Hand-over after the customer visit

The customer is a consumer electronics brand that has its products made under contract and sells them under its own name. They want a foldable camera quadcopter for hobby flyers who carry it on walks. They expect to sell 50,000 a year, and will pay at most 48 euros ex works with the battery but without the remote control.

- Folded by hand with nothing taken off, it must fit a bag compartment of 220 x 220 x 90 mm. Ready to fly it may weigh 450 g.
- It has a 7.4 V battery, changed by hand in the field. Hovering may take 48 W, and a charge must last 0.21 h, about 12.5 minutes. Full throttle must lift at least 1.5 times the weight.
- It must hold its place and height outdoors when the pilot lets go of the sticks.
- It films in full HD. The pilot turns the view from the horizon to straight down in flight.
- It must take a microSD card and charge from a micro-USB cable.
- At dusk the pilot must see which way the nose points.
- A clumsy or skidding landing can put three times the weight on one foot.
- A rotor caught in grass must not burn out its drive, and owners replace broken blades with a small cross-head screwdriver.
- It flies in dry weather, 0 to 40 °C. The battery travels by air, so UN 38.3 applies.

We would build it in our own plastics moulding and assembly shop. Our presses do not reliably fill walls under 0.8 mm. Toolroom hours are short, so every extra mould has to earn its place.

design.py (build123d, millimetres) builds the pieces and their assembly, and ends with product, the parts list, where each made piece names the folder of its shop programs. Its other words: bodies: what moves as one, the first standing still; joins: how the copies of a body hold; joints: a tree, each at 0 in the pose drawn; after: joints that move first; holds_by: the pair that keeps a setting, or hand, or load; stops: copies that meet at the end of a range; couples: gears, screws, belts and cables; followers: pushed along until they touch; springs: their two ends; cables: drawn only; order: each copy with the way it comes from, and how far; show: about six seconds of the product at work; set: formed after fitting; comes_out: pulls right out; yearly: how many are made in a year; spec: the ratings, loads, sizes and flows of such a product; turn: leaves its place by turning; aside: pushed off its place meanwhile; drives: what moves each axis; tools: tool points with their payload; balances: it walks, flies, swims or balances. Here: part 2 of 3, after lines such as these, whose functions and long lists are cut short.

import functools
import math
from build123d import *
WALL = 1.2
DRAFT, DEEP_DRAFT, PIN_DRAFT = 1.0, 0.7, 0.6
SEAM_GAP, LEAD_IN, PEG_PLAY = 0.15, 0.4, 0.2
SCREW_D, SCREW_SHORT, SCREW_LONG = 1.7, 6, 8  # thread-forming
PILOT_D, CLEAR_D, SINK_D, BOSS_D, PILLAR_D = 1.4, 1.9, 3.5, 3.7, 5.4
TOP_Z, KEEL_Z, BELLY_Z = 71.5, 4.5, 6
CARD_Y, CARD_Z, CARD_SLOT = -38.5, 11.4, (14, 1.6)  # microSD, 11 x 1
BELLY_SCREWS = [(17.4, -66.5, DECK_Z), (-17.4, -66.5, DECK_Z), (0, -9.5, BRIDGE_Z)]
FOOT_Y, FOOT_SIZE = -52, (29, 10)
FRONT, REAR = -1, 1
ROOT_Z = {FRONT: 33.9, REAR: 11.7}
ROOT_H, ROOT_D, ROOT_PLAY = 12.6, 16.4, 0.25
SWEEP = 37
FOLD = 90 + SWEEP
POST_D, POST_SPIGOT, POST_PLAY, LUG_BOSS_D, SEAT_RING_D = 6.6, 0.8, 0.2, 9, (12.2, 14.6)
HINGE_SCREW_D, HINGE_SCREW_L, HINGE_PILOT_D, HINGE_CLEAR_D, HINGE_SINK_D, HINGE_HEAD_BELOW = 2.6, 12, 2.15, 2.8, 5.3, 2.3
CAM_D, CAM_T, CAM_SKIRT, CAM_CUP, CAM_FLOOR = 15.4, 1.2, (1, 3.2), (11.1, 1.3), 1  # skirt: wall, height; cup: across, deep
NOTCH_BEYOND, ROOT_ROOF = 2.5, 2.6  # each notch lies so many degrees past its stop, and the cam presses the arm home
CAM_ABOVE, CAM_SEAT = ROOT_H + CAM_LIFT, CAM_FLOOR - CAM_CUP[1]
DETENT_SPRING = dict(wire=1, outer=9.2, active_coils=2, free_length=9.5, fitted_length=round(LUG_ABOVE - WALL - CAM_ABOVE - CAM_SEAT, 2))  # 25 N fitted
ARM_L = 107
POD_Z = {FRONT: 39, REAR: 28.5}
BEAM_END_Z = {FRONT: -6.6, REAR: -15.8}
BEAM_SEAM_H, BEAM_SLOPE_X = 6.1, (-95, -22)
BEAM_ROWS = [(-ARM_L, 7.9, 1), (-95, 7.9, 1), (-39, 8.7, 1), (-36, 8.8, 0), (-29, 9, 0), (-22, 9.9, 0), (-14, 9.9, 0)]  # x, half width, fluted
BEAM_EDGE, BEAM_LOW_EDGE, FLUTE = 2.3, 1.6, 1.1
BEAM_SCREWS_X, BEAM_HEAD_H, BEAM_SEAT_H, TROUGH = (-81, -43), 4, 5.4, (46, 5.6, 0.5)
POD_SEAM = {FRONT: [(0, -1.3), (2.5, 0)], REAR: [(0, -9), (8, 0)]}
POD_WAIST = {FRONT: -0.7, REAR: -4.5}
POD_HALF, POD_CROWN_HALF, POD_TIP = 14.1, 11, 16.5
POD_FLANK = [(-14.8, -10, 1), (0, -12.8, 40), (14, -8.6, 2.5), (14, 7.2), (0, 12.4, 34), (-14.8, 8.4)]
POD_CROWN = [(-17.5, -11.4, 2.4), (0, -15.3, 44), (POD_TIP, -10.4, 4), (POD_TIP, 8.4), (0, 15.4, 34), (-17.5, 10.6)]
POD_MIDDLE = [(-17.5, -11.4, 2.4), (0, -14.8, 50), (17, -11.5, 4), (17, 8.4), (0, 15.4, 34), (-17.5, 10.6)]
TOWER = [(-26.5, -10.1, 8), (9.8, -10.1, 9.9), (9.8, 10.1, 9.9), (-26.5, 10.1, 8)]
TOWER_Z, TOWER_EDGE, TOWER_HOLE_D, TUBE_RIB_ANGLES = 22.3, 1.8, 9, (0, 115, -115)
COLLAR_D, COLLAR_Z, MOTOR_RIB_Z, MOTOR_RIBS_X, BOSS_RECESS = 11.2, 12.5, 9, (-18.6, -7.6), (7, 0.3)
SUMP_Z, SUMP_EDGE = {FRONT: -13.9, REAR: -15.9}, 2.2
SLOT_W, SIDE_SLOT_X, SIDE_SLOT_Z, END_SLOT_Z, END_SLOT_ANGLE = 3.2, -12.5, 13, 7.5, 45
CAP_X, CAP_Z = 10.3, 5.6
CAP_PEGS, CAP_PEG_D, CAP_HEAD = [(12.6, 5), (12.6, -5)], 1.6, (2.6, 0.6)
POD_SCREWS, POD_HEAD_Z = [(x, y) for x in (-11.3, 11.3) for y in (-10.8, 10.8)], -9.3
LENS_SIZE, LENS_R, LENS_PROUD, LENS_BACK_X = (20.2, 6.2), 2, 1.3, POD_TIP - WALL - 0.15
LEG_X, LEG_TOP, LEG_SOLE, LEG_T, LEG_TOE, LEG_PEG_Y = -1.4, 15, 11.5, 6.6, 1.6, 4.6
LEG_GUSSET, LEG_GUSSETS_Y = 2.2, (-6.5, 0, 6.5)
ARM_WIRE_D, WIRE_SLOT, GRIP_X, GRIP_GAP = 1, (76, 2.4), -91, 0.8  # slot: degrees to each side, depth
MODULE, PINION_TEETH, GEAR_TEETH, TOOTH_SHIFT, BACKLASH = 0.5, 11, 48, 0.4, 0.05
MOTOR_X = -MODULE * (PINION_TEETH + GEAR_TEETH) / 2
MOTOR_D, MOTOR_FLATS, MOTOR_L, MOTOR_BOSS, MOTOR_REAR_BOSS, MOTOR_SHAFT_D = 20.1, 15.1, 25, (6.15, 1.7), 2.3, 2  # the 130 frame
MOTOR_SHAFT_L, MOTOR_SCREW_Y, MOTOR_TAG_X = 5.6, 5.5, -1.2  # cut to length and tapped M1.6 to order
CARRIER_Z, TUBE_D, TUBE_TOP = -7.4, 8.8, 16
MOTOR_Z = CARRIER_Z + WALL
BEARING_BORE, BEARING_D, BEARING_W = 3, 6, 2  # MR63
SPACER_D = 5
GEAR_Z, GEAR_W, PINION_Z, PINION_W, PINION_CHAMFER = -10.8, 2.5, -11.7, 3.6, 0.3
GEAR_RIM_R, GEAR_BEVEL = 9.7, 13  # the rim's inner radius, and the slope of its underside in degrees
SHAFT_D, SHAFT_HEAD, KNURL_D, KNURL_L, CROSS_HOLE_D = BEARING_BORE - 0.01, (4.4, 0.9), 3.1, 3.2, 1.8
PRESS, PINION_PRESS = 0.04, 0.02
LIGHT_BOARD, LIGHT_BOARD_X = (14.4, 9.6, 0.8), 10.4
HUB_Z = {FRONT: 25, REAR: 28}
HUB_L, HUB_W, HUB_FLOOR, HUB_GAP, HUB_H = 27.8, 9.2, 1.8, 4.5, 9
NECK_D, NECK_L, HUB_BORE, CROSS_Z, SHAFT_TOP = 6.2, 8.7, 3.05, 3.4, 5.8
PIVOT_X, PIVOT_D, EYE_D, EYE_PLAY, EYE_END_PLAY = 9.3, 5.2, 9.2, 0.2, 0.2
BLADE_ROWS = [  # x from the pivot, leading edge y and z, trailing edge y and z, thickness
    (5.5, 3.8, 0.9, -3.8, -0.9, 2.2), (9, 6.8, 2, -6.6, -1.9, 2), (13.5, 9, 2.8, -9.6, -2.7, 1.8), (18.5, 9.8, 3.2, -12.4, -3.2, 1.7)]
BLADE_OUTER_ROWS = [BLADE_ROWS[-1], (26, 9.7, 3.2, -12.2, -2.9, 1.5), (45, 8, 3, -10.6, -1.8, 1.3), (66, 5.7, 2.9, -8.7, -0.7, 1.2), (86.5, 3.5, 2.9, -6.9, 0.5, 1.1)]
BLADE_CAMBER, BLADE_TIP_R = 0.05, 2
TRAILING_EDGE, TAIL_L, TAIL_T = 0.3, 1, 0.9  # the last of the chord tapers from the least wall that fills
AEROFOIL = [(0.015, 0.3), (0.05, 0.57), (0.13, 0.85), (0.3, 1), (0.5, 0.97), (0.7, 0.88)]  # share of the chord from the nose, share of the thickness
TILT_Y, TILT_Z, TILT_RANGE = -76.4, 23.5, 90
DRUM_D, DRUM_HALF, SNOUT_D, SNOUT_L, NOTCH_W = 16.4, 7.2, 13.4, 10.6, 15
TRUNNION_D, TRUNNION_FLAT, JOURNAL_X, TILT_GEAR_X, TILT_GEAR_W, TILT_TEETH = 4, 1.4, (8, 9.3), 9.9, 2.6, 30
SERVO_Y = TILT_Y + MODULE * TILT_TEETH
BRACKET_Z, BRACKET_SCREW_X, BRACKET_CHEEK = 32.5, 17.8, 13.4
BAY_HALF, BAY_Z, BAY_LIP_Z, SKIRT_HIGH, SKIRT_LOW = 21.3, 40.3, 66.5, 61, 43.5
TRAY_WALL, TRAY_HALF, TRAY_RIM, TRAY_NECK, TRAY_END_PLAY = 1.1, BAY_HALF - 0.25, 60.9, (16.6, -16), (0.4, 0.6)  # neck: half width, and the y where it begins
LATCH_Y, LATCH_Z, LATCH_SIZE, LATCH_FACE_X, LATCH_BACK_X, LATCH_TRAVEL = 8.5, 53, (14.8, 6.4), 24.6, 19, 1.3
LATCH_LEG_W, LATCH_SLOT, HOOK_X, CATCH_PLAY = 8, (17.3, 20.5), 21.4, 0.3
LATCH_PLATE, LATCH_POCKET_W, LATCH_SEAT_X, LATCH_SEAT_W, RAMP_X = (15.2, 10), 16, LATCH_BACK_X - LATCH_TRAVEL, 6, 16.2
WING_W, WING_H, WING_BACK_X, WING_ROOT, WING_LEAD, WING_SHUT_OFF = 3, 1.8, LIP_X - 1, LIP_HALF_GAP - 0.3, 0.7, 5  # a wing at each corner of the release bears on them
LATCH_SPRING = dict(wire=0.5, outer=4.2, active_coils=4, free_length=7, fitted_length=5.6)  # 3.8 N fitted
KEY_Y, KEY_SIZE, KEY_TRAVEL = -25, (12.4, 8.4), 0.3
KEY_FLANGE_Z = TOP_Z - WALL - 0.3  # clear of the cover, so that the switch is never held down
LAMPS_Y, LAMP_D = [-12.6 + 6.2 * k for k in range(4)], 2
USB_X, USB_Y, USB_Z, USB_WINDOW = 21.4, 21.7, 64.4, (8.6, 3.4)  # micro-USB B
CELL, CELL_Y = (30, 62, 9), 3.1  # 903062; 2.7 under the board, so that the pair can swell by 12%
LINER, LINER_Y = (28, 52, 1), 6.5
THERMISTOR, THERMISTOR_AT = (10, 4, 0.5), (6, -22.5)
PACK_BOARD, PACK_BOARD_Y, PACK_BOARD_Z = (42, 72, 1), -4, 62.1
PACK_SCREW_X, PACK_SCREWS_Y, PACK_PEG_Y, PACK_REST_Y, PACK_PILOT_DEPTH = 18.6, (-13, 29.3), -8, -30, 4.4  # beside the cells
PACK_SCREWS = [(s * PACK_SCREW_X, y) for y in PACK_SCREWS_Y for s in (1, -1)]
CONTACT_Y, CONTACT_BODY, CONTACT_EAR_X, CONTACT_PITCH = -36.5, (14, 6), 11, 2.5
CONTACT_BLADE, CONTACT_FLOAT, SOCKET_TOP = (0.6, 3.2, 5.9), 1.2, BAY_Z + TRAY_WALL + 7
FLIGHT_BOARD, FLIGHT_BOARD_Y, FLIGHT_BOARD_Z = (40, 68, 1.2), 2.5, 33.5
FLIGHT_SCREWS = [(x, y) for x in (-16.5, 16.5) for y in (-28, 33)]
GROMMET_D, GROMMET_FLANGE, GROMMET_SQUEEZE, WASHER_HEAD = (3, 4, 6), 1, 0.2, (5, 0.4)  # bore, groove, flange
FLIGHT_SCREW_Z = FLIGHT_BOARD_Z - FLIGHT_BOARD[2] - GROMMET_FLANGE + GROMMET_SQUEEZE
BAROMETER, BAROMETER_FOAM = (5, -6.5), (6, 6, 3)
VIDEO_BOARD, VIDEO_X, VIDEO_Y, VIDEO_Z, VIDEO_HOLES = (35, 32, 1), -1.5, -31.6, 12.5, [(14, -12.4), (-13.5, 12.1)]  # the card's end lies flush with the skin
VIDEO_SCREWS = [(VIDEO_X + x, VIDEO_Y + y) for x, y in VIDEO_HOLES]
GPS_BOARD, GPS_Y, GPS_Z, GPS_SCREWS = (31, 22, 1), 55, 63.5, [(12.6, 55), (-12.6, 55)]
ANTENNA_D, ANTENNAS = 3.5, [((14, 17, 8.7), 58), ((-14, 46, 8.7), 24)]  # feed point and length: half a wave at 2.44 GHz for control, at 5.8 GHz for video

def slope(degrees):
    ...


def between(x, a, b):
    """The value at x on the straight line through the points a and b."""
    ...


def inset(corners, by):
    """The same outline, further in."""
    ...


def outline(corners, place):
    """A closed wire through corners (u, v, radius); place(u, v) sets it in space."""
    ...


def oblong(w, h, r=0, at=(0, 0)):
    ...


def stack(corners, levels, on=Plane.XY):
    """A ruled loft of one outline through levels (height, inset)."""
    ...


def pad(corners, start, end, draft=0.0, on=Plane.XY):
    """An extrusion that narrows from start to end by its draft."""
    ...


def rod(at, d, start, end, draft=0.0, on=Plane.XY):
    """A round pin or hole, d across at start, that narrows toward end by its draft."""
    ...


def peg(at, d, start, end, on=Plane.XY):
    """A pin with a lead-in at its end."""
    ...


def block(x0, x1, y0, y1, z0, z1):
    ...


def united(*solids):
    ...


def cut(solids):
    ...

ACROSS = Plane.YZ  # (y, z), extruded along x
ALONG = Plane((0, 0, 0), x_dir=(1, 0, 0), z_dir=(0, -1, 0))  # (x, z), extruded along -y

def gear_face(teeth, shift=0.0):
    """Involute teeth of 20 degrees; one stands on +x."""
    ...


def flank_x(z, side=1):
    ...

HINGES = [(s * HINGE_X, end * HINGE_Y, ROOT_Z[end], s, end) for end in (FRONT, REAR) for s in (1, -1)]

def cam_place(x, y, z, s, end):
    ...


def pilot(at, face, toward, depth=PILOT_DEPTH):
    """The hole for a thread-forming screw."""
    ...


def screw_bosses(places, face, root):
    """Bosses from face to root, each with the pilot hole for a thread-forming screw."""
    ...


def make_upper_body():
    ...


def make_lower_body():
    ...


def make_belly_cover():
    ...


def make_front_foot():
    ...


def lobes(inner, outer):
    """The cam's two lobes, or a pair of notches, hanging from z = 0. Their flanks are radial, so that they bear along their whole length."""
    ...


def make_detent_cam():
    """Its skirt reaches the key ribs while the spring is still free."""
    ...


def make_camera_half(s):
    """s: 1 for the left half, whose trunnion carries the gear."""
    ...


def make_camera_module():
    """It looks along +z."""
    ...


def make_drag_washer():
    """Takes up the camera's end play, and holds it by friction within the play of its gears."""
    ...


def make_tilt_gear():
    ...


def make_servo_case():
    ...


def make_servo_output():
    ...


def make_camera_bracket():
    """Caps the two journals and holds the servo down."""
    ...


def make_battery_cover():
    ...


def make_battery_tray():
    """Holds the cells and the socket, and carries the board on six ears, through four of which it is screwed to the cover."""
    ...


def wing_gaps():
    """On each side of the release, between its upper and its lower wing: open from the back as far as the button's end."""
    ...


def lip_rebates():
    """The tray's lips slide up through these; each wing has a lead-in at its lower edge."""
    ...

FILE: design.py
def make_battery_release():
    plate, catch = flank_x(LATCH_Z + LATCH_PLATE[1] / 2) - WALL - SEAM_GAP, BAY_Z - WALL - CATCH_PLAY
    with BuildPart() as part:
        add(pad(oblong(*LATCH_PLATE, 0.3, (LATCH_Y, LATCH_Z)), LATCH_BACK_X, plate, on=ACROSS))
        w, h = LATCH_SIZE[0] / 2, LATCH_SIZE[1] / 2
        face = [(LATCH_Y + i * y, LATCH_Z + j * z) for i, j in ((1, 1), (-1, 1), (-1, -1), (1, -1)) for y, z in ((w, h - 1.5), (w - 1.5, h))[::i * j]]
        add(stack(face, [(plate, 0), (LATCH_FACE_X - 0.7, 0.03), (LATCH_FACE_X, 0.7)], ACROSS))
        leg = [(LATCH_BACK_X, LATCH_Z - 4), (LATCH_BACK_X, catch - 2.6), (LATCH_SLOT[1] - 0.5, catch - 2.6), (HOOK_X, catch - 0.4), (HOOK_X, catch), (LATCH_SLOT[1] - 0.1, catch), (LATCH_SLOT[1] - 0.1, LATCH_Z - 4)]
        add(pad(leg, -LATCH_Y - LATCH_LEG_W / 2, -LATCH_Y + LATCH_LEG_W / 2, on=ALONG))
        for way in (1, -1):  # the hook's corners are chamfered, and find their slot
            corner = [(LATCH_LEG_W / 2 - 1.6, catch - 3.6), (LATCH_LEG_W / 2 + 1, catch - 3.6), (LATCH_LEG_W / 2 + 1, catch + 1)]
            cut(pad([(LATCH_Y + way * y, z) for y, z in corner], LATCH_BACK_X, HOOK_X, on=ACROSS))
        corners = [(LATCH_Y + i * (LATCH_PLATE[0] - WING_W) / 2, LATCH_Z + j * (LATCH_PLATE[1] - WING_H) / 2) for i in (1, -1) for j in (1, -1)]
        add([pad(oblong(WING_W, WING_H, 0.3, at), LATCH_BACK_X, WING_BACK_X, on=ACROSS) for at in corners])
        cut(lip_rebates())
        cut(wing_gaps())
        seat = LATCH_SEAT_X + LATCH_SPRING["fitted_length"]
        cut(rod((LATCH_Y, LATCH_Z), LATCH_SPRING["outer"] + 0.2, seat, LATCH_BACK_X, -DRAFT, ACROSS))
        cut([pad(oblong(1.8, 3.8, 0.8, (LATCH_Y + way * 4.1, LATCH_Z)), seat, LATCH_BACK_X, -DRAFT, ACROSS) for way in (1, -1)])
    return part.part


SWITCH_Z, SWITCH_H, PLUNGER_H = PACK_BOARD_Z + PACK_BOARD[2], 3.4, 0.9


def make_power_key():
    with BuildPart() as part:
        with BuildSketch(Plane.XY.offset(KEY_FLANGE_Z)):
            RectangleRounded(*KEY_SIZE, 2)
        extrude(amount=TOP_Z + 0.2 - KEY_FLANGE_Z)
        chamfer(part.edges().group_by(Axis.Z)[-1], 0.3)
        with BuildSketch(Plane.XY.offset(KEY_FLANGE_Z)):
            RectangleRounded(KEY_SIZE[0] + 2, KEY_SIZE[1] + 2, 2.5)
        extrude(amount=-0.9)
        add(rod((0, 0), 2.6, KEY_FLANGE_Z, SWITCH_Z + SWITCH_H + PLUNGER_H))
    return part.part


def make_switch_case():
    with BuildPart() as part:
        Box(6, 6, SWITCH_H, align=(Align.CENTER, Align.CENTER, Align.MIN))
        cut(rod((0, 0), 3.6, SWITCH_H, 1))
    return part.part


def make_switch_plunger():
    with BuildPart() as part:
        add(rod((0, 0), 3.5, 1 + KEY_TRAVEL, SWITCH_H + PLUNGER_H))
    return part.part


def make_charging_socket():
    """Micro-USB B: the mouth is 6.9 x 1.85, and looks along +x."""
    mouth = [(-3.45, 0.3), (3.45, 0.3), (3.45, 1.4), (2.7, 2.15), (-2.7, 2.15), (-3.45, 1.4)]
    with BuildPart() as part:
        add(pad(inset(mouth, -0.3), -5.6, 0, on=ACROSS))
        cut(pad(mouth, -3.6, 0, on=ACROSS))
        add(block(-3.6, -0.7, -2.5, 2.5, 0.6, 1.2))
    return part.part


def make_light_guide():
    with BuildPart() as part:
        with BuildSketch(Plane.XY.offset(TOP_Z - WALL)):
            with Locations((0, sum(LAMPS_Y) / 4)):
                SlotOverall(LAMPS_Y[-1] - LAMPS_Y[0] + 4, 4, rotation=90)
        extrude(amount=-WALL)
        add([rod((0, y), LAMP_D - PEG_PLAY, TOP_Z - WALL, TOP_Z) for y in LAMPS_Y])
        add([rod((0, y), 2.4, TOP_Z - 2 * WALL, SWITCH_Z + 1.8, 2) for y in LAMPS_Y])
    return part.part


def make_cell():
    with BuildPart() as part:
        Box(*CELL, align=(Align.CENTER, Align.CENTER, Align.MIN))
        fillet(part.edges().filter_by(Axis.Y), 1.5)
    return part.part


def make_cell_liner():
    """Foam between the pouch and the board's bare underside."""
    with BuildPart() as part:
        with BuildSketch():
            RectangleRounded(LINER[0], LINER[1], 3)
        extrude(amount=LINER[2])
    return part.part


def make_thermistor():
    with BuildPart() as part:
        with BuildSketch():
            RectangleRounded(*THERMISTOR[:2], 1)
        extrude(amount=THERMISTOR[2])
    return part.part


CONTACTS_X = [(k - 2) * CONTACT_PITCH for k in range(5)]  # two for each pole, and the hot-pack signal between them


def make_battery_plug():
    with BuildPart() as part:
        add(pad(oblong(2 * CONTACT_EAR_X + 5, CONTACT_BODY[1], 1), FLIGHT_BOARD_Z - WALL, FLIGHT_BOARD_Z))
        add(pad(oblong(*CONTACT_BODY), FLIGHT_BOARD_Z, BAY_Z - 0.1))
        thick, wide, high = CONTACT_BLADE
        add([stack(oblong(thick, wide, at=(x, 0)), [(BAY_Z - 0.1, 0), (BAY_Z + high - 0.8, 0), (BAY_Z + high, 0.2)]) for x in CONTACTS_X])
        cut([rod((s * CONTACT_EAR_X, 0), CLEAR_D, FLIGHT_BOARD_Z - 2, FLIGHT_BOARD_Z) for s in (1, -1)])
    return part.part


def make_battery_socket():
    """Its slots are longer than the blades are wide, and have funnelled mouths."""
    thick, wide, high = CONTACT_BLADE
    face = BAY_Z + TRAY_WALL
    with BuildPart() as part:
        add([pad(oblong(*CONTACT_BODY), face, SOCKET_TOP), pad(oblong(2 * CONTACT_EAR_X + 5, CONTACT_BODY[1], 1), SOCKET_TOP - WALL, SOCKET_TOP)])
        cut([stack(oblong(thick + 0.04, wide + CONTACT_FLOAT, at=(x, 0)), [(face, -0.5), (face + 0.8, 0), (BAY_Z + high + 0.3, 0)]) for x in CONTACTS_X])
        cut([rod((s * CONTACT_EAR_X, 0), CLEAR_D, face, SOCKET_TOP) for s in (1, -1)])
    return part.part


# ======== Boards and modules
def make_board(corners, thickness, holes=(), hole_d=CLEAR_D + 0.1):
    with BuildPart() as part:
        with BuildSketch():
            add(Face(outline(corners, Vector)))
            if holes:
                with Locations(*holes):
                    Circle(hole_d / 2, mode=Mode.SUBTRACT)
        extrude(amount=thickness, dir=(0, 0, 1))
    return part.part


def pack_outline():
    """Notched on each side, so that it passes the releases and their springs."""
    w, h, y = PACK_BOARD[0] / 2, PACK_BOARD[1] / 2, LATCH_Y - PACK_BOARD_Y
    notch = [(w, -1, 0.6), (RAMP_X - 0.3, -1, 1), (RAMP_X - 0.3, 1, 1), (w, 1, 0.6)]
    left = [(w, -h, 2), *((x, y + way * LATCH_POCKET_W / 2, r) for x, way, r in notch), (w, h, 2)]
    return left + [(-x, y, r) for x, y, r in left[::-1]]


FLIGHT_HOLES = [(-x, y - FLIGHT_BOARD_Y) for x, y in FLIGHT_SCREWS]
PACK_HOLES = [(x, y - PACK_BOARD_Y) for x, y in PACK_SCREWS + [(s * PACK_SCREW_X, PACK_PEG_Y) for s in (1, -1)]]
FLIGHT_OUTLINE, PACK_OUTLINE, LIGHT_OUTLINE = oblong(*FLIGHT_BOARD[:2], 2), pack_outline(), oblong(*LIGHT_BOARD[:2], 0.6)


def make_flight_board():
    return make_board(FLIGHT_OUTLINE, FLIGHT_BOARD[2], FLIGHT_HOLES, GROMMET_D[1])


def make_battery_board():
    return make_board(PACK_OUTLINE, PACK_BOARD[2], PACK_HOLES)


def make_light_board():
    return make_board(LIGHT_OUTLINE, LIGHT_BOARD[2])


def make_grommet():
    """z = 0 is the board's back; it is drawn free, and its screw squeezes it."""
    (bore, groove, flange), t = (d / 2 for d in GROMMET_D), FLIGHT_BOARD[2]
    with BuildPart() as part:
        with BuildSketch(Plane.XZ):
            Polygon((bore, -t - GROMMET_FLANGE), (flange, -t - GROMMET_FLANGE), (flange, -t), (groove, -t), (groove, 0), (flange, 0), (flange, GROMMET_FLANGE), (bore, GROMMET_FLANGE), align=None)
        revolve(axis=Axis.Z)
    return part.part


def make_barometer_foam():
    """Open cells keep light and draught from the sensor."""
    with BuildPart() as part:
        with BuildSketch():
            RectangleRounded(*BAROMETER_FOAM[:2], 1)
        extrude(amount=BAROMETER_FOAM[2])
    return part.part


def make_video_module():
    t = VIDEO_BOARD[2]
    with BuildPart() as part:
        add(make_board(oblong(*VIDEO_BOARD[:2], 2), t, VIDEO_HOLES))
        card = CARD_Y - VIDEO_Y
        add([block(-17.2, -3.5, card - 7, card + 7, -1.9, 0), block(-19.4, -17, card - 5.5, card + 5.5, CARD_Z - VIDEO_Z - 0.4, CARD_Z - VIDEO_Z + 0.4)])  # card socket and card
        add([block(-6, 6, -5, 7, t, t + 1.4), block(-15.5, -8, -12, 4, t, t + 1.8), block(-4, 4, -15, -12, t, t + 1.2), block(8, 15, 9, 13.5, t, t + 3)])  # processor, radio, ribbon and lead sockets
    return part.part


def make_gps_module():
    with BuildPart() as part:
        add(make_board(oblong(*GPS_BOARD[:2], 2), GPS_BOARD[2], [(x, y - GPS_Y) for x, y in GPS_SCREWS]))
        add([pad(oblong(18, 18, 2), GPS_BOARD[2], GPS_BOARD[2] + 4), pad(oblong(16, 14, 0.5), 0, -2.2), block(-4.5, 4.5, -11, -7.5, -3, 0)])  # patch, shield, socket
    return part.part


def make_antenna(length):
    """A sleeve dipole: the sleeve and the whip are a quarter wave each."""
    with BuildPart() as part:
        add([rod((0, 0), ANTENNA_D, 0, -length / 2, on=ALONG), rod((0, 0), ANTENNA_D / 2, -length / 2, -length, on=ALONG)])
    return part.part


# ======== Arms. end: FRONT or REAR; the left and the right arm are alike
def beam_z(end, x):
    """The underside of the beam."""
    x = min(max(x, BEAM_SLOPE_X[0]), BEAM_SLOPE_X[1])
    return between(x, (BEAM_SLOPE_X[0], ROOT_Z[end] - POD_Z[end]), (BEAM_SLOPE_X[1], BEAM_END_Z[end]))


def beside_arm_seam(end, side):
    seam = [(x, beam_z(end, x) + BEAM_SEAM_H) for x in (-140, *BEAM_SLOPE_X)] + POD_SEAM[end] + [(45, 0)]
    return pad(seam + [(45, side * 50), (-140, side * 50)], -45, 45, on=ALONG)


def beam(end, side, wall=0.0):
    def section(x, half, fluted):
        z0, z1, seam = beam_z(end, x) + wall, beam_z(end, x) + ROOT_H - wall, beam_z(end, x) + BEAM_SEAM_H
        y = lambda z: half - wall - side * (z - seam) * slope(DRAFT)
        low, high = BEAM_LOW_EDGE - wall / 2, BEAM_EDGE - wall / 2
        left = [(y(z0) - low, z0), (y(z0 + low), z0 + low)]
        if wall:
            left += [(y(z1 - high), z1 - high - fluted * wall / 4), (y(z1) - high - fluted * FLUTE * (1 + wall / 2), z1)]
        else:
            left += [(y(z1 - high), z1 - high), (y(z1) - high / 2, z1 - high / 2), (y(z1) - high * 0.55 - fluted * FLUTE, z1 - high * 0.45), (y(z1) - high - fluted * FLUTE * 0.8, z1)]
        return outline(left + [(-u, z) for u, z in left[::-1]], lambda u, z: Vector(x, u, z))

    return Solid.make_loft([section(*row) for row in BEAM_ROWS], True)


@functools.cache
def pod(end, side, wall=0.0):
    lean = lambda z: side * (z - POD_WAIST[end]) * slope(DEEP_DRAFT)
    section = lambda corners, by, y: outline(inset([(x - math.copysign(bool(x), x) * lean(z), z - 6 * (side > 0 > z), *r) for x, z, *r in corners], by), lambda x, z: Vector(x, y(z), z))
    mitre = wall * slope(24)
    flank = lambda s: section(POD_FLANK, mitre, lambda z: s * (POD_HALF - wall - lean(z)))
    crowns = [section(POD_CROWN if s else POD_MIDDLE, wall, lambda z: s * (POD_CROWN_HALF - mitre)) for s in (-1, 0, 1)]
    return united(Solid.make_loft(crowns), Solid.make_loft([flank(-1), crowns[0]], True), Solid.make_loft([crowns[2], flank(1)], True))


@functools.cache
def arm_form(end, side, wall=0.0):
    """The outer form of the upper (1) or the lower (-1) shell, or with wall the room in it."""
    z0, seam = beam_z(end, -ARM_L), beam_z(end, 0) + BEAM_SEAM_H
    root = rod((-ARM_L, 0), ROOT_D - 2 * wall, z0 + BEAM_SEAM_H - side, z0 + ROOT_H / 2 + side * (ROOT_H / 2 - wall), DRAFT)
    far, edge = (TOWER_Z, TOWER_EDGE) if side > 0 else (SUMP_Z[end], SUMP_EDGE)
    far, edge = far - side * wall, edge - wall * 0.55
    lean = (abs(far - seam) - edge) * slope(PIN_DRAFT)
    tower = stack(TOWER, [(seam - side * 2.5, wall - 2.5 * slope(PIN_DRAFT)), (far - side * edge, wall + lean), (far, wall + lean + edge)])
    return united(beam(end, side, wall), root, tower, pod(end, side, wall))


def cap_space(grow=0.0):
    return pad([(CAP_X - grow, CAP_Z - grow), (30, CAP_Z - grow), (30, 16), (CAP_X - grow - 0.2, 16)], -20, 20, on=ALONG)


def tower_slots():
    """Cooling slots, open through the tower's top edge."""
    slot = lambda inner, z: pad(oblong(4, SLOT_W, 0.5, (inner + 2, 0)), z, TOWER_Z + 1, -DRAFT)
    r, half = TOWER[0][2], TOWER[2][1]
    sides = [Location((SIDE_SLOT_X, 0, 0), (0, 0, s * 90)) * slot(half - 2, SIDE_SLOT_Z + 1) for s in (1, -1)]
    return sides + [Location((TOWER[0][0] + r, s * (half - r), 0), (0, 0, 180 - s * END_SLOT_ANGLE)) * slot(r - 2, END_SLOT_Z) for s in (1, -1)]


def tower_bore():
    return rod((0, 0), TOWER_HOLE_D, TOWER_Z, COLLAR_Z - 1, -DEEP_DRAFT)


def tube_ribs():
    """They centre the top of the bearing tube in the tower's bore."""
    r = lambda z: TUBE_D / 2 - (z - MOTOR_Z) * slope(PIN_DRAFT) + 0.01
    wall = TOWER_HOLE_D / 2 + 0.4
    side = [(wall, COLLAR_Z), (r(COLLAR_Z) + LEAD_IN, COLLAR_Z), (r(COLLAR_Z + 1), COLLAR_Z + 1), (r(TOWER_Z), TOWER_Z), (wall, TOWER_Z)]
    rib = Solid.make_loft([outline(side, lambda x, z: Vector(x, way * (0.5 + (z - COLLAR_Z) * slope(PIN_DRAFT)), z)) for way in (-1, 1)], True)
    return [Rot(0, 0, angle) * rib for angle in TUBE_RIB_ANGLES]


def motor_ribs(end):
    """Five ribs in the tower hold the top of the motor's can."""
    top, half = TOWER_Z - WALL / 2, TOWER[2][1]
    ribs = [pad(oblong(1, 4, at=(x, way * (half - 2))), MOTOR_RIB_Z, top, -PIN_DRAFT) for x in MOTOR_RIBS_X for way in (1, -1)] + [pad(oblong(3, 1, at=(TOWER[0][0] + 1.5, 0)), MOTOR_RIB_Z, top, -PIN_DRAFT)]
    can = lambda z0, z1, draft: rod((MOTOR_X, 0), MOTOR_D + 0.02, z0, z1, draft) & pad(oblong(30, MOTOR_FLATS + 0.02, at=(MOTOR_X, 0)), z0, z1, draft)
    grip = MOTOR_Z + MOTOR_L - 1
    room = united(can(grip, MOTOR_RIB_Z - 1, -DRAFT), can(grip, top + 1, DRAFT))
    return [(rib - room) & arm_form(end, 1, WALL / 2) for rib in ribs]


def detent_seat(end):
    """The well for the cam's cup, and the notches for the open and the folded arm."""
    top = Pos(-ARM_L, 0, beam_z(end, -ARM_L) + ROOT_H)
    notches = [top * Rot(0, 0, s * (FOLD / 2 + NOTCH_BEYOND)) * notch for s in (1, -1) for notch in lobes(CAM_CUP[0] / 2 - 0.7, ROOT_D / 2 + 0.6)]
    return [top * rod((0, 0), CAM_CUP[0] + 0.4, 0, -CAM_CUP[1] - 0.1, DRAFT), *notches]


def wire_slot(end, reach=ROOT_D):
    """Open to the seam, in the back of the root: a finished lead is laid in, and stays put while the arm folds."""
    (half, depth), seam = WIRE_SLOT, beam_z(end, -ARM_L) + BEAM_SEAM_H
    fan = lambda r, angles: [(-ARM_L - r * math.cos(a), r * math.sin(a)) for a in map(math.radians, angles)]
    return pad(fan(6.2, (half, half / 3, -half / 3, -half)) + fan(reach, (-half, 0, half)), seam - depth, seam + 1, -3)

def light_window():
    return pad(oblong(LENS_SIZE[0] + 0.2, LENS_SIZE[1] + 0.2, LENS_R + 0.1), POD_TIP - 2, POD_TIP + 3, on=ACROSS)


def post_bore(end):
    z0 = beam_z(end, -ARM_L)
    return rod((-ARM_L, 0), POST_D + POST_PLAY, z0 + ROOT_H + ROOT_PLAY, z0 - 1, PIN_DRAFT)


def wire_grip(end, side):
    """One of the two ribs that pinch the wires before the hinge."""
    z = beam_z(end, GRIP_X)
    return pad(oblong(1, 7, at=(GRIP_X, 0)), z + BEAM_SEAM_H + side * GRIP_GAP / 2, z + (ROOT_H + side * (ROOT_H - WALL)) / 2, -PIN_DRAFT)


def make_arm_upper(end):
    z0 = beam_z(end, -ARM_L)
    inside = arm_form(end, 1, WALL / 2) - cap_space(WALL / 2)
    with BuildPart() as part:
        add(arm_form(end, 1))
        cut(arm_form(end, 1, WALL) - cap_space(WALL))
        cut(cap_space())
        add([rod((-ARM_L, 0), LUG_BOSS_D, z0, z0 + ROOT_H - WALL / 2, -DRAFT), rod((-ARM_L, 0), ROOT_D - WALL, z0 + ROOT_H - ROOT_ROOF, z0 + ROOT_H - WALL / 2, -DRAFT), wire_grip(end, 1)])
        add([pad(oblong(2.6, 3, at=(x, y + math.copysign(1.5, y))), MOTOR_Z + 0.4, 14, -PIN_DRAFT) & inside for x, y in POD_SCREWS])
        cut(beside_arm_seam(end, -1))
        add([rod(p, BOSS_D, MOTOR_Z, 14, -PIN_DRAFT) & inside for p in POD_SCREWS])
        add([pad(oblong(1.8, 1, at=(LENS_BACK_X - 2.1, s * 9.7)), MOTOR_Z + 0.4, CAP_Z - WALL / 2, -PIN_DRAFT) for s in (1, -1)])  # they back the lens
        cut([pilot(p, MOTOR_Z, 1, 9 if p[0] > 0 else 14) for p in POD_SCREWS])
        add(rod((0, 0), COLLAR_D, COLLAR_Z, TOWER_Z - WALL / 2, -PIN_DRAFT) & pad(oblong(12, 14, at=(2.8, 0)), COLLAR_Z, TOWER_Z, -PIN_DRAFT))  # steadies the bearing tube
        cut([tower_bore(), rod((MOTOR_X, 0), BOSS_RECESS[0], TOWER_Z - WALL, TOWER_Z - WALL + BOSS_RECESS[1], 30)])
        add(tube_ribs() + motor_ribs(end))
        for x in BEAM_SCREWS_X:
            screw_bosses([(x, 0)], beam_z(end, x) + BEAM_SEAT_H, beam_z(end, x) + ROOT_H - WALL / 2)
        cut(detent_seat(end))
        cut(post_bore(end))
        cut(tower_slots())
        with BuildSketch(Plane.XY.offset(TOWER_Z)):  # the motor's vents
            with Locations((MOTOR_X - 1.5, 0)):
                Circle(1.6)
                with PolarLocations(4.6, 4):
                    SlotOverall(3.6, 2, rotation=90)
        extrude(amount=-WALL - 0.1, mode=Mode.SUBTRACT)
        cut([light_window(), *(rod(p, CAP_PEG_D + PEG_PLAY, CAP_Z + 1, CAP_Z - WALL - 0.1) for p in CAP_PEGS)])
    return part.part


def arm_sinks(end):
    heads = [(*p, POD_HEAD_Z) for p in POD_SCREWS] + [(x, 0, beam_z(end, x) + BEAM_HEAD_H) for x in BEAM_SCREWS_X]
    return [rod(p, SINK_D, p[2], -20, -PIN_DRAFT) for p in heads]


def sump_slots(end):
    return [pad(oblong(9, 1.7, 0.5, (TOWER[0][0] + 2.5, y)), SUMP_Z[end] + 3.6 - 1.4 * (end == REAR), -20, -DRAFT) for y in (-4.4, 0, 4.4)]


def trough(end, grow=0.0):
    x = sum(BEAM_SCREWS_X) / 2
    fall = math.degrees(math.atan(beam_z(end, x) - beam_z(end, x + 1)))
    return Location((x, 0, beam_z(end, x)), (0, fall, 0)) * pad(inset(oblong(*TROUGH[:2], TROUGH[1] / 2 - 0.2), -grow), WALL / 2 if grow else -1, TROUGH[2] + grow)


def make_arm_lower(end):
    z0 = beam_z(end, -ARM_L)
    inside = arm_form(end, -1, WALL / 2)
    pillars = [rod(p, PILLAR_D - 0.2, CARRIER_Z, -20, -PIN_DRAFT) for p in POD_SCREWS]
    with BuildPart() as part:
        add(arm_form(end, -1))
        cut(arm_form(end, -1, WALL))
        add([rod((-ARM_L, 0), LUG_BOSS_D, z0 + ROOT_H, z0 + WALL / 2, -DRAFT), trough(end, WALL), wire_grip(end, -1)])
        add([pillar & inside for pillar in pillars])
        cut(beside_arm_seam(end, 1))
        add([pillar & block(-20, 20, WALL + 0.3 - POD_HALF, POD_HALF - WALL - 0.3, POD_HEAD_Z - 0.6, 0) for pillar in pillars])
        for x in BEAM_SCREWS_X:
            z = beam_z(end, x)
            add(rod((x, 0), PILLAR_D + 0.2, z + BEAM_SEAT_H + 0.6, z + WALL / 2, -DRAFT))
            cut([rod((x, 0), BOSS_D + 0.1, z + BEAM_SEAT_H, z + ROOT_H, -8), rod((x, 0), CLEAR_D, z, z + ROOT_H)])
        cut(arm_sinks(end) + [trough(end)])
        cut([rod(p, CLEAR_D, POD_HEAD_Z - 1, 0) for p in POD_SCREWS])
        cut([post_bore(end), light_window(), wire_slot(end)])
        cut(sump_slots(end))
        with BuildSketch(Plane.XY.offset(SUMP_Z[end])):  # vents under the gear, or the leg's screw and pegs
            if end == FRONT:
                with PolarLocations(5, 3):
                    SlotOverall(5, 2.2, rotation=90)
            else:
                with Locations((LEG_X, 0)):
                    Circle(CLEAR_D / 2)
                with Locations((LEG_X, LEG_PEG_Y), (LEG_X, -LEG_PEG_Y)):
                    Rectangle(2.2, 2.2)
        extrude(amount=WALL + 0.5, mode=Mode.SUBTRACT)
    return part.part


def nail_notch():
    return block(POD_TIP - 1.5, 20, -6, 6, CAP_Z - 1, CAP_Z + 0.5)


def make_pod_cap(staked=True):
    """Its two pegs are melted down to heads inside the arm."""
    under, (head_d, head_h) = CAP_Z - WALL, CAP_HEAD
    with BuildPart() as part:
        add(pod(FRONT, 1))
        add(pad([(CAP_X + SEAM_GAP, CAP_Z), (30, CAP_Z), (30, 16), (CAP_X + SEAM_GAP + 0.15, 16)], -20, 20, on=ALONG), mode=Mode.INTERSECT)
        cut(pod(FRONT, 1, 1) & pad(oblong(10, 22, at=(CAP_X + 6.2, 0)), CAP_Z - 1, 16, DRAFT))
        for x, y in CAP_PEGS:
            add(pad(oblong(5, 2.4, at=(x, y)), CAP_Z, 14, -DRAFT) & pod(FRONT, 1, 0.5) & block(CAP_X + 0.7, 30, -20, 20, 0, 20))
            if staked:
                add([rod((x, y), CAP_PEG_D, CAP_Z, under), rod((x, y), head_d, under, under - head_h)])
            else:
                add(peg((x, y), CAP_PEG_D, CAP_Z, under - head_h * (head_d / CAP_PEG_D) ** 2 - LEAD_IN / 4))
        cut(nail_notch())
    return part.part


def make_light_lens():
    with BuildPart() as part:
        add(stack(oblong(*LENS_SIZE, LENS_R), [(LENS_BACK_X, 0), (POD_TIP + LENS_PROUD - 0.6, 0.03), (POD_TIP + LENS_PROUD - 0.15, 0.3), (POD_TIP + LENS_PROUD, 0.8)], ACROSS))
        with BuildSketch(Plane.YZ.offset(LENS_BACK_X)):
            RectangleRounded(LENS_SIZE[0] + 0.2, LENS_SIZE[1] + 1.8, 1.5)
        extrude(amount=-1)
        cut(pad(inset(oblong(*LENS_SIZE, LENS_R), WALL), LENS_BACK_X - 1, POD_TIP + LENS_PROUD - WALL, DRAFT, ACROSS))
    return part.part


LEG_H = POD_Z[REAR] + SUMP_Z[REAR]


def leg_face(z):
    """The rear foot's outer face, which leans in toward the sole."""
    return between(z, (0, LEG_T / 2 - 2.2), (LEG_H, LEG_T / 2))


def foot_side(wall=0.0):
    return pad([(leg_face(-1) - wall, -1), (leg_face(LEG_H + 1) - wall, LEG_H + 1), (-9, LEG_H + 1), (-9, -1)], -10, 10, on=ALONG)


def foot_pockets():
    pocket = [(2.1, LEG_H - 1.4), (LEG_TOP / 2 - 1.6, LEG_H - 1.4), (LEG_SOLE / 2 - 1, LEG_H - 4.5), (2.1, LEG_H - 4.5)]
    return [pad([(s * y, z) for y, z in pocket], -LEG_T / 2, LEG_T / 2, DRAFT, ACROSS) & foot_side(WALL + 0.2) for s in (1, -1)]


def make_rear_foot():
    back = -LEG_T / 2
    frame = [(-LEG_SOLE / 2, 0, 1), (LEG_SOLE / 2, 0, 1), (LEG_TOP / 2, LEG_H + 0.2), (-LEG_TOP / 2, LEG_H + 0.2)]
    with BuildPart() as part:
        add(pad(frame, back, LEG_T / 2, PIN_DRAFT, ACROSS) & foot_side())
        split(bisect_by=Plane.XY.offset(LEG_H), keep=Keep.BOTTOM)
        add(pad(oblong(LEG_SOLE - 2, 2.6, at=(0, 1.3)), back, back - LEG_TOE, on=ACROSS))
        add([pad([(back, LEG_H), (back - LEG_GUSSET, LEG_H), (back - LEG_GUSSET, LEG_H - 0.5), (back, LEG_H - 0.5 - LEG_GUSSET)], y - 0.55, y + 0.55, on=ALONG) for y in LEG_GUSSETS_Y])
        cut(foot_pockets())
        cut(pad([(-2.8, 2.8, 0.6), (2.8, 2.8, 0.6), (3.3, LEG_H - 5.9, 0.6), (-3.3, LEG_H - 5.9, 0.6)], back - 0.1, LEG_T, -PIN_DRAFT, ACROSS))
        add([pad(oblong(2.1, 2.1, at=(0, s * LEG_PEG_Y)), LEG_H - 0.5, LEG_H + 1) for s in (1, -1)])
        cut(pilot((0, 0), LEG_H, -1, 6.5))
    return part.part


# ======== Rotor drives
def make_drive_carrier():
    ear_x, ear_y = POD_SCREWS[-1]
    with BuildPart() as part:
        left = [(-19.5, 7.3, 1), (-ear_x - 2, 7.3), (-ear_x - 2, ear_y + 1.8, 1.5), (ear_x + 2, ear_y + 1.8, 1.8)]
        add(pad(left + [(x, -y, *r) for x, y, *r in left[::-1]], CARRIER_Z, MOTOR_Z))
        add(rod((0, 0), TUBE_D, MOTOR_Z, TUBE_TOP, PIN_DRAFT))
        for angle, reach in ((90, 10), (-90, 10), (0, 8.5)):
            gusset = [(3.6, MOTOR_Z), (reach, MOTOR_Z), (3.6, 7)]
            add(Rot(0, 0, angle) * Solid.make_loft([outline(gusset, lambda x, z: Vector(x, way * (0.5 + (7 - z) * slope(PIN_DRAFT)), z)) for way in (-1, 1)], True))
        for s in (1, -1):
            add(pad(oblong(3, 2.2, at=(LIGHT_BOARD_X + LIGHT_BOARD[2] / 2, s * (LIGHT_BOARD[0] / 2 + 0.1))), MOTOR_Z, MOTOR_Z + 3))
        cut(pad(oblong(LIGHT_BOARD[2] + 0.2, LIGHT_BOARD[0] + 0.2, at=(LIGHT_BOARD_X + LIGHT_BOARD[2] / 2, 0)), MOTOR_Z, 0))
        cut([rod((0, 0), BEARING_D - PRESS, z, z + way * BEARING_W) for z, way in ((CARRIER_Z, 1), (TUBE_TOP, -1))])
        cut([rod((0, 0), BEARING_D - 0.7, z, (CARRIER_Z + TUBE_TOP) / 2, PIN_DRAFT) for z in (CARRIER_Z, TUBE_TOP)])
        with BuildSketch(Plane.XY.offset(CARRIER_Z)):
            with Locations((MOTOR_X, 0)):
                Circle(MOTOR_BOSS[0] / 2 + 0.03)
            with Locations(*POD_SCREWS, (MOTOR_X, MOTOR_SCREW_Y), (MOTOR_X, -MOTOR_SCREW_Y)):
                Circle(CLEAR_D / 2)
            with Locations((4.6, 8), (4.6, -8)):  # air for the motor
                Circle(1.8)
        extrude(amount=WALL, mode=Mode.SUBTRACT)
    return part.part


def make_motor_can():
    """Its face lies at z = 0, the shaft points down."""
    with BuildPart() as part:
        with BuildSketch():
            Circle(MOTOR_D / 2)
            Rectangle(MOTOR_D + 1, MOTOR_FLATS, mode=Mode.INTERSECT)
        extrude(amount=MOTOR_L)
        chamfer(part.edges().group_by(Axis.Z)[-1], 0.5)
        add([rod((0, 0), MOTOR_BOSS[0], 0, -MOTOR_BOSS[1]), rod((0, 0), MOTOR_BOSS[0], MOTOR_L, MOTOR_L + MOTOR_REAR_BOSS)])
        add([block(MOTOR_TAG_X - 0.9, MOTOR_TAG_X + 0.9, s * 4, s * MOTOR_FLATS / 2, MOTOR_L - 0.5, MOTOR_L + 0.8) for s in (1, -1)])  # solder tags
        add([block(x - 1.5, x + 1.5, -2, 2, MOTOR_L, MOTOR_L + 1.5) for x in (-6, 6)])  # suppression capacitors
        cut([rod((0, 0), MOTOR_SHAFT_D + 0.04, -2, MOTOR_L + MOTOR_REAR_BOSS), rod((0, 0), 13.2, 3, MOTOR_L - 3)])
        cut([rod((0, s * MOTOR_SCREW_Y), 1.6, 0, 2.6) for s in (1, -1)])
    return part.part


def make_motor_armature():
    with BuildPart() as part:
        add([rod((0, 0), MOTOR_SHAFT_D, -MOTOR_SHAFT_L, MOTOR_L + 1.2), rod((0, 0), 12.6, 3.1, MOTOR_L - 8), rod((0, 0), 4.6, MOTOR_L - 8, MOTOR_L - 3.1)])
        add(rod((0, 0), MOTOR_SHAFT_D + PINION_PRESS, 0.3 - MOTOR_SHAFT_L, -MOTOR_BOSS[1] - 0.5))  # knurled for the pinion
    return part.part


def make_pinion():
    with BuildPart() as part:
        extrude(gear_face(PINION_TEETH, TOOTH_SHIFT), PINION_W, dir=(0, 0, 1))
        with BuildSketch(Plane.XZ):
            r = MOTOR_SHAFT_D / 2
            Polygon((0, 0), (r, 0), (r, PINION_W - PINION_CHAMFER), (r + PINION_CHAMFER, PINION_W), (0, PINION_W), align=None)
        revolve(axis=Axis.Z, mode=Mode.SUBTRACT)
    return part.part


def make_spur_gear():
    """The rim's underside follows the pod's rising floor, and clears it when the rotor rests at the bottom of its end play."""
    hub, beyond = CARRIER_Z - GEAR_Z, MODULE * (GEAR_TEETH / 2 + 2)
    with BuildPart() as part:
        extrude(gear_face(GEAR_TEETH, -TOOTH_SHIFT), GEAR_W, dir=(0, 0, 1))
        with BuildSketch(Plane.XZ):
            Polygon((GEAR_RIM_R, 0), (beyond, 0), (beyond, (beyond - GEAR_RIM_R) * slope(GEAR_BEVEL)), align=None)
        revolve(axis=Axis.Z, mode=Mode.SUBTRACT)
        with BuildSketch(Plane.XY.offset(GEAR_W)):
            Circle(GEAR_RIM_R)
            Circle(3, mode=Mode.SUBTRACT)
        extrude(amount=WALL - GEAR_W, mode=Mode.SUBTRACT)
        add(rod((0, 0), 6, GEAR_W, hub, 47))
        with BuildSketch():
            Circle((KNURL_D - 2 * PRESS) / 2)
            with PolarLocations(6.4, 5):
                Circle(2.1)
        extrude(amount=hub, mode=Mode.SUBTRACT)
    return part.part


def shaft_profile(end, d=SHAFT_D):
    top = HUB_Z[end] + SHAFT_TOP - GEAR_Z
    return [(0, -SHAFT_HEAD[1]), (SHAFT_HEAD[0] / 2 - 0.2, -SHAFT_HEAD[1]), (SHAFT_HEAD[0] / 2, 0.2 - SHAFT_HEAD[1]), (SHAFT_HEAD[0] / 2, 0), (KNURL_D / 2, 0),
            *([(KNURL_D / 2, KNURL_L), (d / 2, KNURL_L)] if d < KNURL_D else []), (d / 2, top - 0.3), (d / 2 - 0.3, top), (0, top)]


def make_rotor_shaft(end):
    """z = 0 is the head's face, on which the gear lies."""
    with BuildPart() as part:
        with BuildSketch(Plane.XZ):
            Polygon(*shaft_profile(end), align=None)
        revolve(axis=Axis.Z)
        cut(rod((0, HUB_Z[end] + CROSS_Z - GEAR_Z), CROSS_HOLE_D, -3, 3, on=ALONG))
    return part.part


def make_ring(outer, inner, length):
    with BuildPart() as part:
        with BuildSketch():
            Circle(outer / 2)
            Circle(inner / 2, mode=Mode.SUBTRACT)
        extrude(amount=length)
    return part.part


def make_bearing_ring(outer):
    skin, land, ridge = (BEARING_D / 2, 2.35, 2.6) if outer else (BEARING_BORE / 2, 2.05, 2.58)
    edge = 0.58 if outer else 0.6
    with BuildPart() as part:
        with BuildSketch(Plane.XZ):
            Polygon((skin, 0), (land, 0), (land, edge), (ridge, edge), (ridge, BEARING_W - edge), (land, BEARING_W - edge), (land, BEARING_W), (skin, BEARING_W), align=None)
        revolve(axis=Axis.Z)
    return part.part


def make_shaft_spacer():
    """Its ends are small enough to touch the bearing's inner ring only."""
    with BuildPart() as part:
        add(make_ring(SPACER_D, BEARING_BORE + 0.15, HUB_Z[REAR] - HUB_Z[FRONT]))
        chamfer(part.edges().filter_by(GeomType.CIRCLE).group_by(SortBy.RADIUS)[-1], 0.4)
    return part.part


def make_spring(spring):
    return make_ring(spring["outer"], spring["outer"] - 2 * spring["wire"], spring["fitted_length"])


# ======== Rotors
PIVOTS = [(PIVOT_X, 0), (-PIVOT_X, 0)]
HUB_SEAT_Z, HUB_HEAD_Z = 3.3, 1.7


def make_rotor_hub():
    with BuildPart() as part:
        with BuildSketch():
            SlotOverall(HUB_L, HUB_W)
        extrude(amount=HUB_FLOOR)
        chamfer(part.edges().group_by(Axis.Z)[0], 0.5)
        corner = [(2.9, HUB_W / 2), (4.3, 2.6)]
        add(pad([(-x, y) for x, y in corner[::-1]] + corner + [(x, -y) for x, y in corner[::-1]] + [(-x, -y) for x, y in corner], HUB_FLOOR, HUB_FLOOR + HUB_GAP, PIN_DRAFT))
        add([rod(p, PIVOT_D, HUB_FLOOR, HUB_FLOOR + HUB_GAP, PIN_DRAFT) for p in PIVOTS])
        add([rod((0, 0), NECK_D, 0, 0.9 - NECK_L, PIN_DRAFT), rod((0, 0), NECK_D - 0.2, 0.9 - NECK_L, -NECK_L, 45)])
        cut(rod((0, 0), HUB_BORE, -NECK_L, HUB_H))
        for p in PIVOTS:
            cut([rod(p, SINK_D - 0.1, 0, HUB_HEAD_Z), rod(p, CLEAR_D, 0, HUB_H), rod(p, SINK_D - 0.1, HUB_SEAT_Z, HUB_H, -PIN_DRAFT)])
        cut(rod((0, CROSS_Z), PILOT_D, -HUB_W, HUB_W, on=ALONG))
    return part.part


def make_hub_plate():
    base = HUB_FLOOR + HUB_GAP
    with BuildPart() as part:
        add(stack(oblong(HUB_L, HUB_W, HUB_W / 2 - 0.1), [(base, 0), (base + 1.4, 0.05), (HUB_H, 0.7)]))
        with BuildSketch(Plane.XY.offset(HUB_H)):  # pockets between the ribs
            SlotOverall(HUB_L - 3.2, HUB_W - 3.2)
            with Locations(*PIVOTS):
                Circle(2.1, mode=Mode.SUBTRACT)
                Rectangle(0.8, HUB_W, mode=Mode.SUBTRACT)
            with Locations((0, 1.4), (0, -1.4)):
                Rectangle(2 * PIVOT_X, 0.8, mode=Mode.SUBTRACT)
            with Locations((HUB_L / 2 - 1.5, 0), (1.5 - HUB_L / 2, 0)):
                Rectangle(3, 0.8, mode=Mode.SUBTRACT)
            with Locations((2.6, 0), (-2.6, 0)):
                Rectangle(0.8, 2.8, mode=Mode.SUBTRACT)
        extrude(amount=-1.3, mode=Mode.SUBTRACT)
        cut([rod(p, 2.6, HUB_H, HUB_H - 0.2, 20) for p in PIVOTS])
        add([rod(p, SINK_D - 0.2, HUB_SEAT_Z, base, -PIN_DRAFT) for p in PIVOTS])
        cut([pilot(p, HUB_SEAT_Z, 1, HUB_H - HUB_SEAT_Z - 1) for p in PIVOTS])
    return part.part


def camber_point(row, hand, share, off=0.0):
    """The point at a share of the chord behind the nose, off above the camber line."""
    x, y1, z1, y0, z0, _ = row
    return Vector(x, hand * (y1 + (y0 - y1) * share), z1 + (z0 - z1) * share + 4 * BLADE_CAMBER * (y1 - y0) * share * (1 - share) + off)


def blade_section(row, hand):
    """A cambered aerofoil with a round nose and a thin trailing edge."""
    stations = [(share, part * row[5]) for share, part in AEROFOIL] + [(1 - TAIL_L / (row[1] - row[3]), TAIL_T)]
    upper, lower = ([camber_point(row, hand, share, s * thick / 2) for share, thick in stations] for s in (1, -1))
    along = [math.sqrt(share) for share, _ in stations]
    nose = Edge.make_spline(upper[::-1] + [camber_point(row, hand, 0)] + lower, parameters=[1 - t for t in along[::-1]] + [1] + [1 + t for t in along])
    tail = [lower[-1], *(camber_point(row, hand, 1, s * TRAILING_EDGE / 2) for s in (-1, 1)), upper[-1]]
    return Wire([nose, *(Edge.make_line(a, b) for a, b in zip(tail, tail[1:]))])


def make_blade(hand):
    """hand: 1 turns anticlockwise, seen from above. z = 0 is the middle of the eye."""
    h = (HUB_GAP - EYE_END_PLAY) / 2
    with BuildPart() as part:
        add([Solid.make_loft([blade_section(row, hand) for row in rows]) for rows in (BLADE_ROWS, BLADE_OUTER_ROWS)])
        tip, _, _, tail = BLADE_OUTER_ROWS[-1][:4]
        centre = (tip - BLADE_TIP_R, hand * (tail + BLADE_TIP_R - 0.2))
        cut(block(centre[0], tip + 1, centre[1], hand * (tail - 1), -HUB_H, HUB_H) - rod(centre, 2 * BLADE_TIP_R + 0.02, -HUB_H, HUB_H))  # rounds the tip's trailing corner
        with BuildSketch():
            with Locations((2.1, 0)):
                SlotOverall(EYE_D + 4.2, EYE_D)
        extrude(amount=h, taper=DRAFT, both=True)
        with BuildSketch(Plane.XY.offset(h)):
            with Locations((4.2, 0)):
                Circle(EYE_D / 2 - 1)
            Circle(EYE_D / 2, mode=Mode.SUBTRACT)
        extrude(amount=-1.4, mode=Mode.SUBTRACT)
        cut(rod((0, 0), PIVOT_D + EYE_PLAY, -h, h, PIN_DRAFT))
    return part.part


# ======== Screws: the head bears at z = 0
def make_screw(d, length, tapping=True):
    r, h = (0.95 * d, 0.83 * d) if tapping else (d, 1.3)
    point = [(0.1 * d, -length), (d / 2, 0.8 * d - length)] if tapping else [(d / 2 - 0.2, -length), (d / 2, 0.2 - length)]
    with BuildPart() as part:
        with BuildSketch(Plane.XZ):
            Polygon((0, -length), *point, (d / 2, 0), (r, 0), (r, 0.55 * h), (0.68 * r, h), (0, h), align=None)
        revolve(axis=Axis.Z)
        with BuildSketch(Plane.XY.offset(h)):
            Rectangle(1.1 * d, 0.25 * d)
            Rectangle(0.25 * d, 1.1 * d)
        extrude(amount=-0.6 * h, mode=Mode.SUBTRACT)
    return part.part


def make_washer_screw():
    with BuildPart() as part:
        add(Pos(0, 0, WASHER_HEAD[1]) * make_screw(SCREW_D, SCREW_SHORT + WASHER_HEAD[1]))
        add(rod((0, 0), WASHER_HEAD[0], 0, WASHER_HEAD[1]))
    return part.part


# ======== Places. The arms are numbered front left, front right, rear left, rear right
ARM_NAMES = ["front left", "front right", "rear left", "rear right"]
ARMS = [Location((x, y, POD_Z[end]), (0, 0, 90 + s * (end * SWEEP - 90))) * Pos(ARM_L, 0, 0) for x, y, _, s, end in HINGES]
ENDS = [end for *_, end in HINGES]
HANDS = [s * end for *_, s, end in HINGES]
ROTOR_ANGLES = (90, -88, -83, 90)  # from each arm's own direction
ROTORS = [arm * Location((0, 0, HUB_Z[end]), (0, 0, angle)) for arm, end, angle in zip(ARMS, ENDS, ROTOR_ANGLES)]
BLADES = [[rotor * Rot(0, 0, turn) * Pos(PIVOT_X, 0, HUB_FLOOR + HUB_GAP / 2) for turn in (0, 180)] for rotor in ROTORS]
UP = Rot(180, 0, 0)
TILT = Pos(0, TILT_Y, TILT_Z)
SERVO = Pos(0, SERVO_Y, TILT_Z)
GEAR_SEAT = Location(Plane.YZ.offset(TILT_GEAR_X))
SIDES = (1, -1)
BEARINGS_Z = (CARRIER_Z, TUBE_TOP - BEARING_W)
CELLS_TOP = BAY_Z + TRAY_WALL + 2 * CELL[2]

if __name__ == "__main__":
    upper_body, lower_body, belly_cover, front_foot = make_upper_body(), make_lower_body(), make_belly_cover(), make_front_foot()
    front_upper, front_lower, rear_upper, rear_lower = make_arm_upper(FRONT), make_arm_lower(FRONT), make_arm_upper(REAR), make_arm_lower(REAR)
    pod_cap, light_lens, light_board, rear_foot = make_pod_cap(), make_light_lens(), make_light_board(), make_rear_foot()
    detent_cam, detent_spring = make_detent_cam(), make_spring(DETENT_SPRING)
    carrier, motor_can, armature, pinion, spur_gear = make_drive_carrier(), make_motor_can(), make_motor_armature(), make_pinion(), make_spur_gear()
    front_shaft, rear_shaft, spacer = make_rotor_shaft(FRONT), make_rotor_shaft(REAR), make_shaft_spacer()
    outer_ring, inner_ring = make_bearing_ring(True), make_bearing_ring(False)
    hub, hub_plate, blade_cw, blade_ccw = make_rotor_hub(), make_hub_plate(), make_blade(-1), make_blade(1)
    tilt_gear, release, release_spring, cell, grommet = make_tilt_gear(), make_battery_release(), make_spring(LATCH_SPRING), make_cell(), make_grommet()
    short_screw, long_screw, washer_screw = make_screw(SCREW_D, SCREW_SHORT), make_screw(SCREW_D, SCREW_LONG), make_washer_screw()
    hinge_screw, motor_screw = make_screw(HINGE_SCREW_D, HINGE_SCREW_L), make_screw(1.6, 3, tapping=False)
    flanks = [Pos(0, LATCH_Y, 0) * Rot(0, 0, turn) * Pos(0, -LATCH_Y, 0) for turn in (0, 180)]
    assembly = Compound(children=[
        Location() * upper_body,  # Upper body-1
        Location() * lower_body,  # Lower body-1
        Location() * belly_cover,  # Belly cover-1
        Pos(0, FOOT_Y, 0) * front_foot,  # Front foot-1
        Pos(0, FOOT_Y, BELLY_Z + WALL) * short_screw,  # Foot screw-1
        *[Pos(x, y, z - WALL) * UP * short_screw for x, y, z in BELLY_SCREWS],  # Belly screw
        *[Pos(x, y, z - HINGE_HEAD_BELOW) * UP * hinge_screw for x, y, z, *_ in HINGES],  # Hinge screw
        *[cam_place(*hinge) * detent_cam for hinge in HINGES],  # Detent cam
        *[cam_place(*hinge) * Pos(0, 0, CAM_SEAT) * detent_spring for hinge in HINGES],  # Detent spring
        Location((0, FLIGHT_BOARD_Y, FLIGHT_BOARD_Z), (0, 180, 0)) * make_flight_board(),  # Flight board-1
        *[Pos(x, y, FLIGHT_BOARD_Z) * grommet for x, y in FLIGHT_SCREWS],  # Board grommet
        *[Pos(x, y, FLIGHT_SCREW_Z) * UP * washer_screw for x, y in FLIGHT_SCREWS],  # Flight board screw
        Pos(*BAROMETER, FLIGHT_BOARD_Z - FLIGHT_BOARD[2]) * UP * make_barometer_foam(),  # Barometer foam-1
        Pos(0, CONTACT_Y, 0) * make_battery_plug(),  # Battery plug-1
        *[Pos(s * CONTACT_EAR_X, CONTACT_Y, FLIGHT_BOARD_Z - WALL) * UP * short_screw for s in SIDES],  # Plug screw
        Pos(0, GPS_Y, GPS_Z) * make_gps_module(),  # GPS module-1
        *[Pos(x, y, GPS_Z) * UP * short_screw for x, y in GPS_SCREWS],  # GPS screw
        Pos(ANTENNAS[0][0]) * make_antenna(ANTENNAS[0][1]),  # Control antenna-1
        Pos(ANTENNAS[1][0]) * make_antenna(ANTENNAS[1][1]),  # Antenna-1
        Pos(VIDEO_X, VIDEO_Y, VIDEO_Z) * make_video_module(),  # Video module-1
        *[Pos(x, y, VIDEO_Z + VIDEO_BOARD[2]) * short_screw for x, y in VIDEO_SCREWS],  # Video screw
        TILT * make_camera_half(1),  # Camera left shell-1
        TILT * make_camera_half(-1),  # Camera right shell-1
        TILT * Location(ALONG) * make_camera_module(),  # Camera module-1
        TILT * Location((-DRUM_HALF, 0, 0), (0, -90, 0)) * make_drag_washer(),  # Drag washer-1
        TILT * GEAR_SEAT * tilt_gear,  # Tilt gear-1
        SERVO * Rot(90, 0, 0) * GEAR_SEAT * tilt_gear,  # Tilt gear-2
        SERVO * make_servo_case(),  # Servo case-1
        SERVO * make_servo_output(),  # Servo output-1
        TILT * make_camera_bracket(),  # Camera bracket-1
        *[TILT * Pos(s * BRACKET_SCREW_X, 0, WALL) * short_screw for s in SIDES],  # Bracket screw
        Location() * make_battery_cover(),  # Battery cover-1
        Location() * make_battery_tray(),  # Battery tray-1
        *[Pos(0, CELL_Y, BAY_Z + TRAY_WALL + k * CELL[2]) * cell for k in range(2)],  # Cell

        Pos(0, LINER_Y, CELLS_TOP) * make_cell_liner(),  # Cell liner-1
        Pos(*THERMISTOR_AT, CELLS_TOP) * make_thermistor(),  # Cell thermistor-1
        Pos(0, CONTACT_Y, 0) * make_battery_socket(),  # Battery socket-1
        *[Pos(s * CONTACT_EAR_X, CONTACT_Y, SOCKET_TOP) * short_screw for s in SIDES],  # Socket screw
        Pos(0, PACK_BOARD_Y, PACK_BOARD_Z) * make_battery_board(),  # Battery board-1
        *[Pos(x, y, TRAY_RIM) * UP * short_screw for x, y in PACK_SCREWS],  # Battery board screw
        Pos(0, KEY_Y, SWITCH_Z) * make_switch_case(),  # Power switch-1
        Pos(0, KEY_Y, SWITCH_Z) * make_switch_plunger(),  # Switch plunger-1
        Pos(USB_X, USB_Y, SWITCH_Z) * make_charging_socket(),  # Charging socket-1
        Pos(0, KEY_Y, 0) * make_power_key(),  # Power key-1
        Location() * make_light_guide(),  # Light guide-1
        *[flank * release for flank in flanks],  # Battery release
        *[flank * Location((LATCH_SEAT_X, LATCH_Y, LATCH_Z), (0, 90, 0)) * release_spring for flank in flanks],  # Release spring
        *[arm * front_upper for arm in ARMS[:2]],  # Front arm upper shell
        *[arm * front_lower for arm in ARMS[:2]],  # Front arm lower shell
        *[arm * rear_upper for arm in ARMS[2:]],  # Rear arm upper shell
        *[arm * rear_lower for arm in ARMS[2:]],  # Rear arm lower shell
        *[arm * Pos(x, 0, beam_z(end, x) + BEAM_HEAD_H) * UP * short_screw for arm, end in zip(ARMS, ENDS) for x in BEAM_SCREWS_X],  # Beam screw
        *[arm * Pos(x, y, POD_HEAD_Z) * UP * long_screw for arm in ARMS for x, y in POD_SCREWS],  # Pod screw
        *[arm * pod_cap for arm in ARMS],  # Pod cap
        *[arm * light_lens for arm in ARMS],  # Light lens
        *[arm * Location(Plane.YZ.shift_origin((0, 0, MOTOR_Z + LIGHT_BOARD[1] / 2)).offset(LIGHT_BOARD_X)) * light_board for arm in ARMS[:2]],  # Front light board
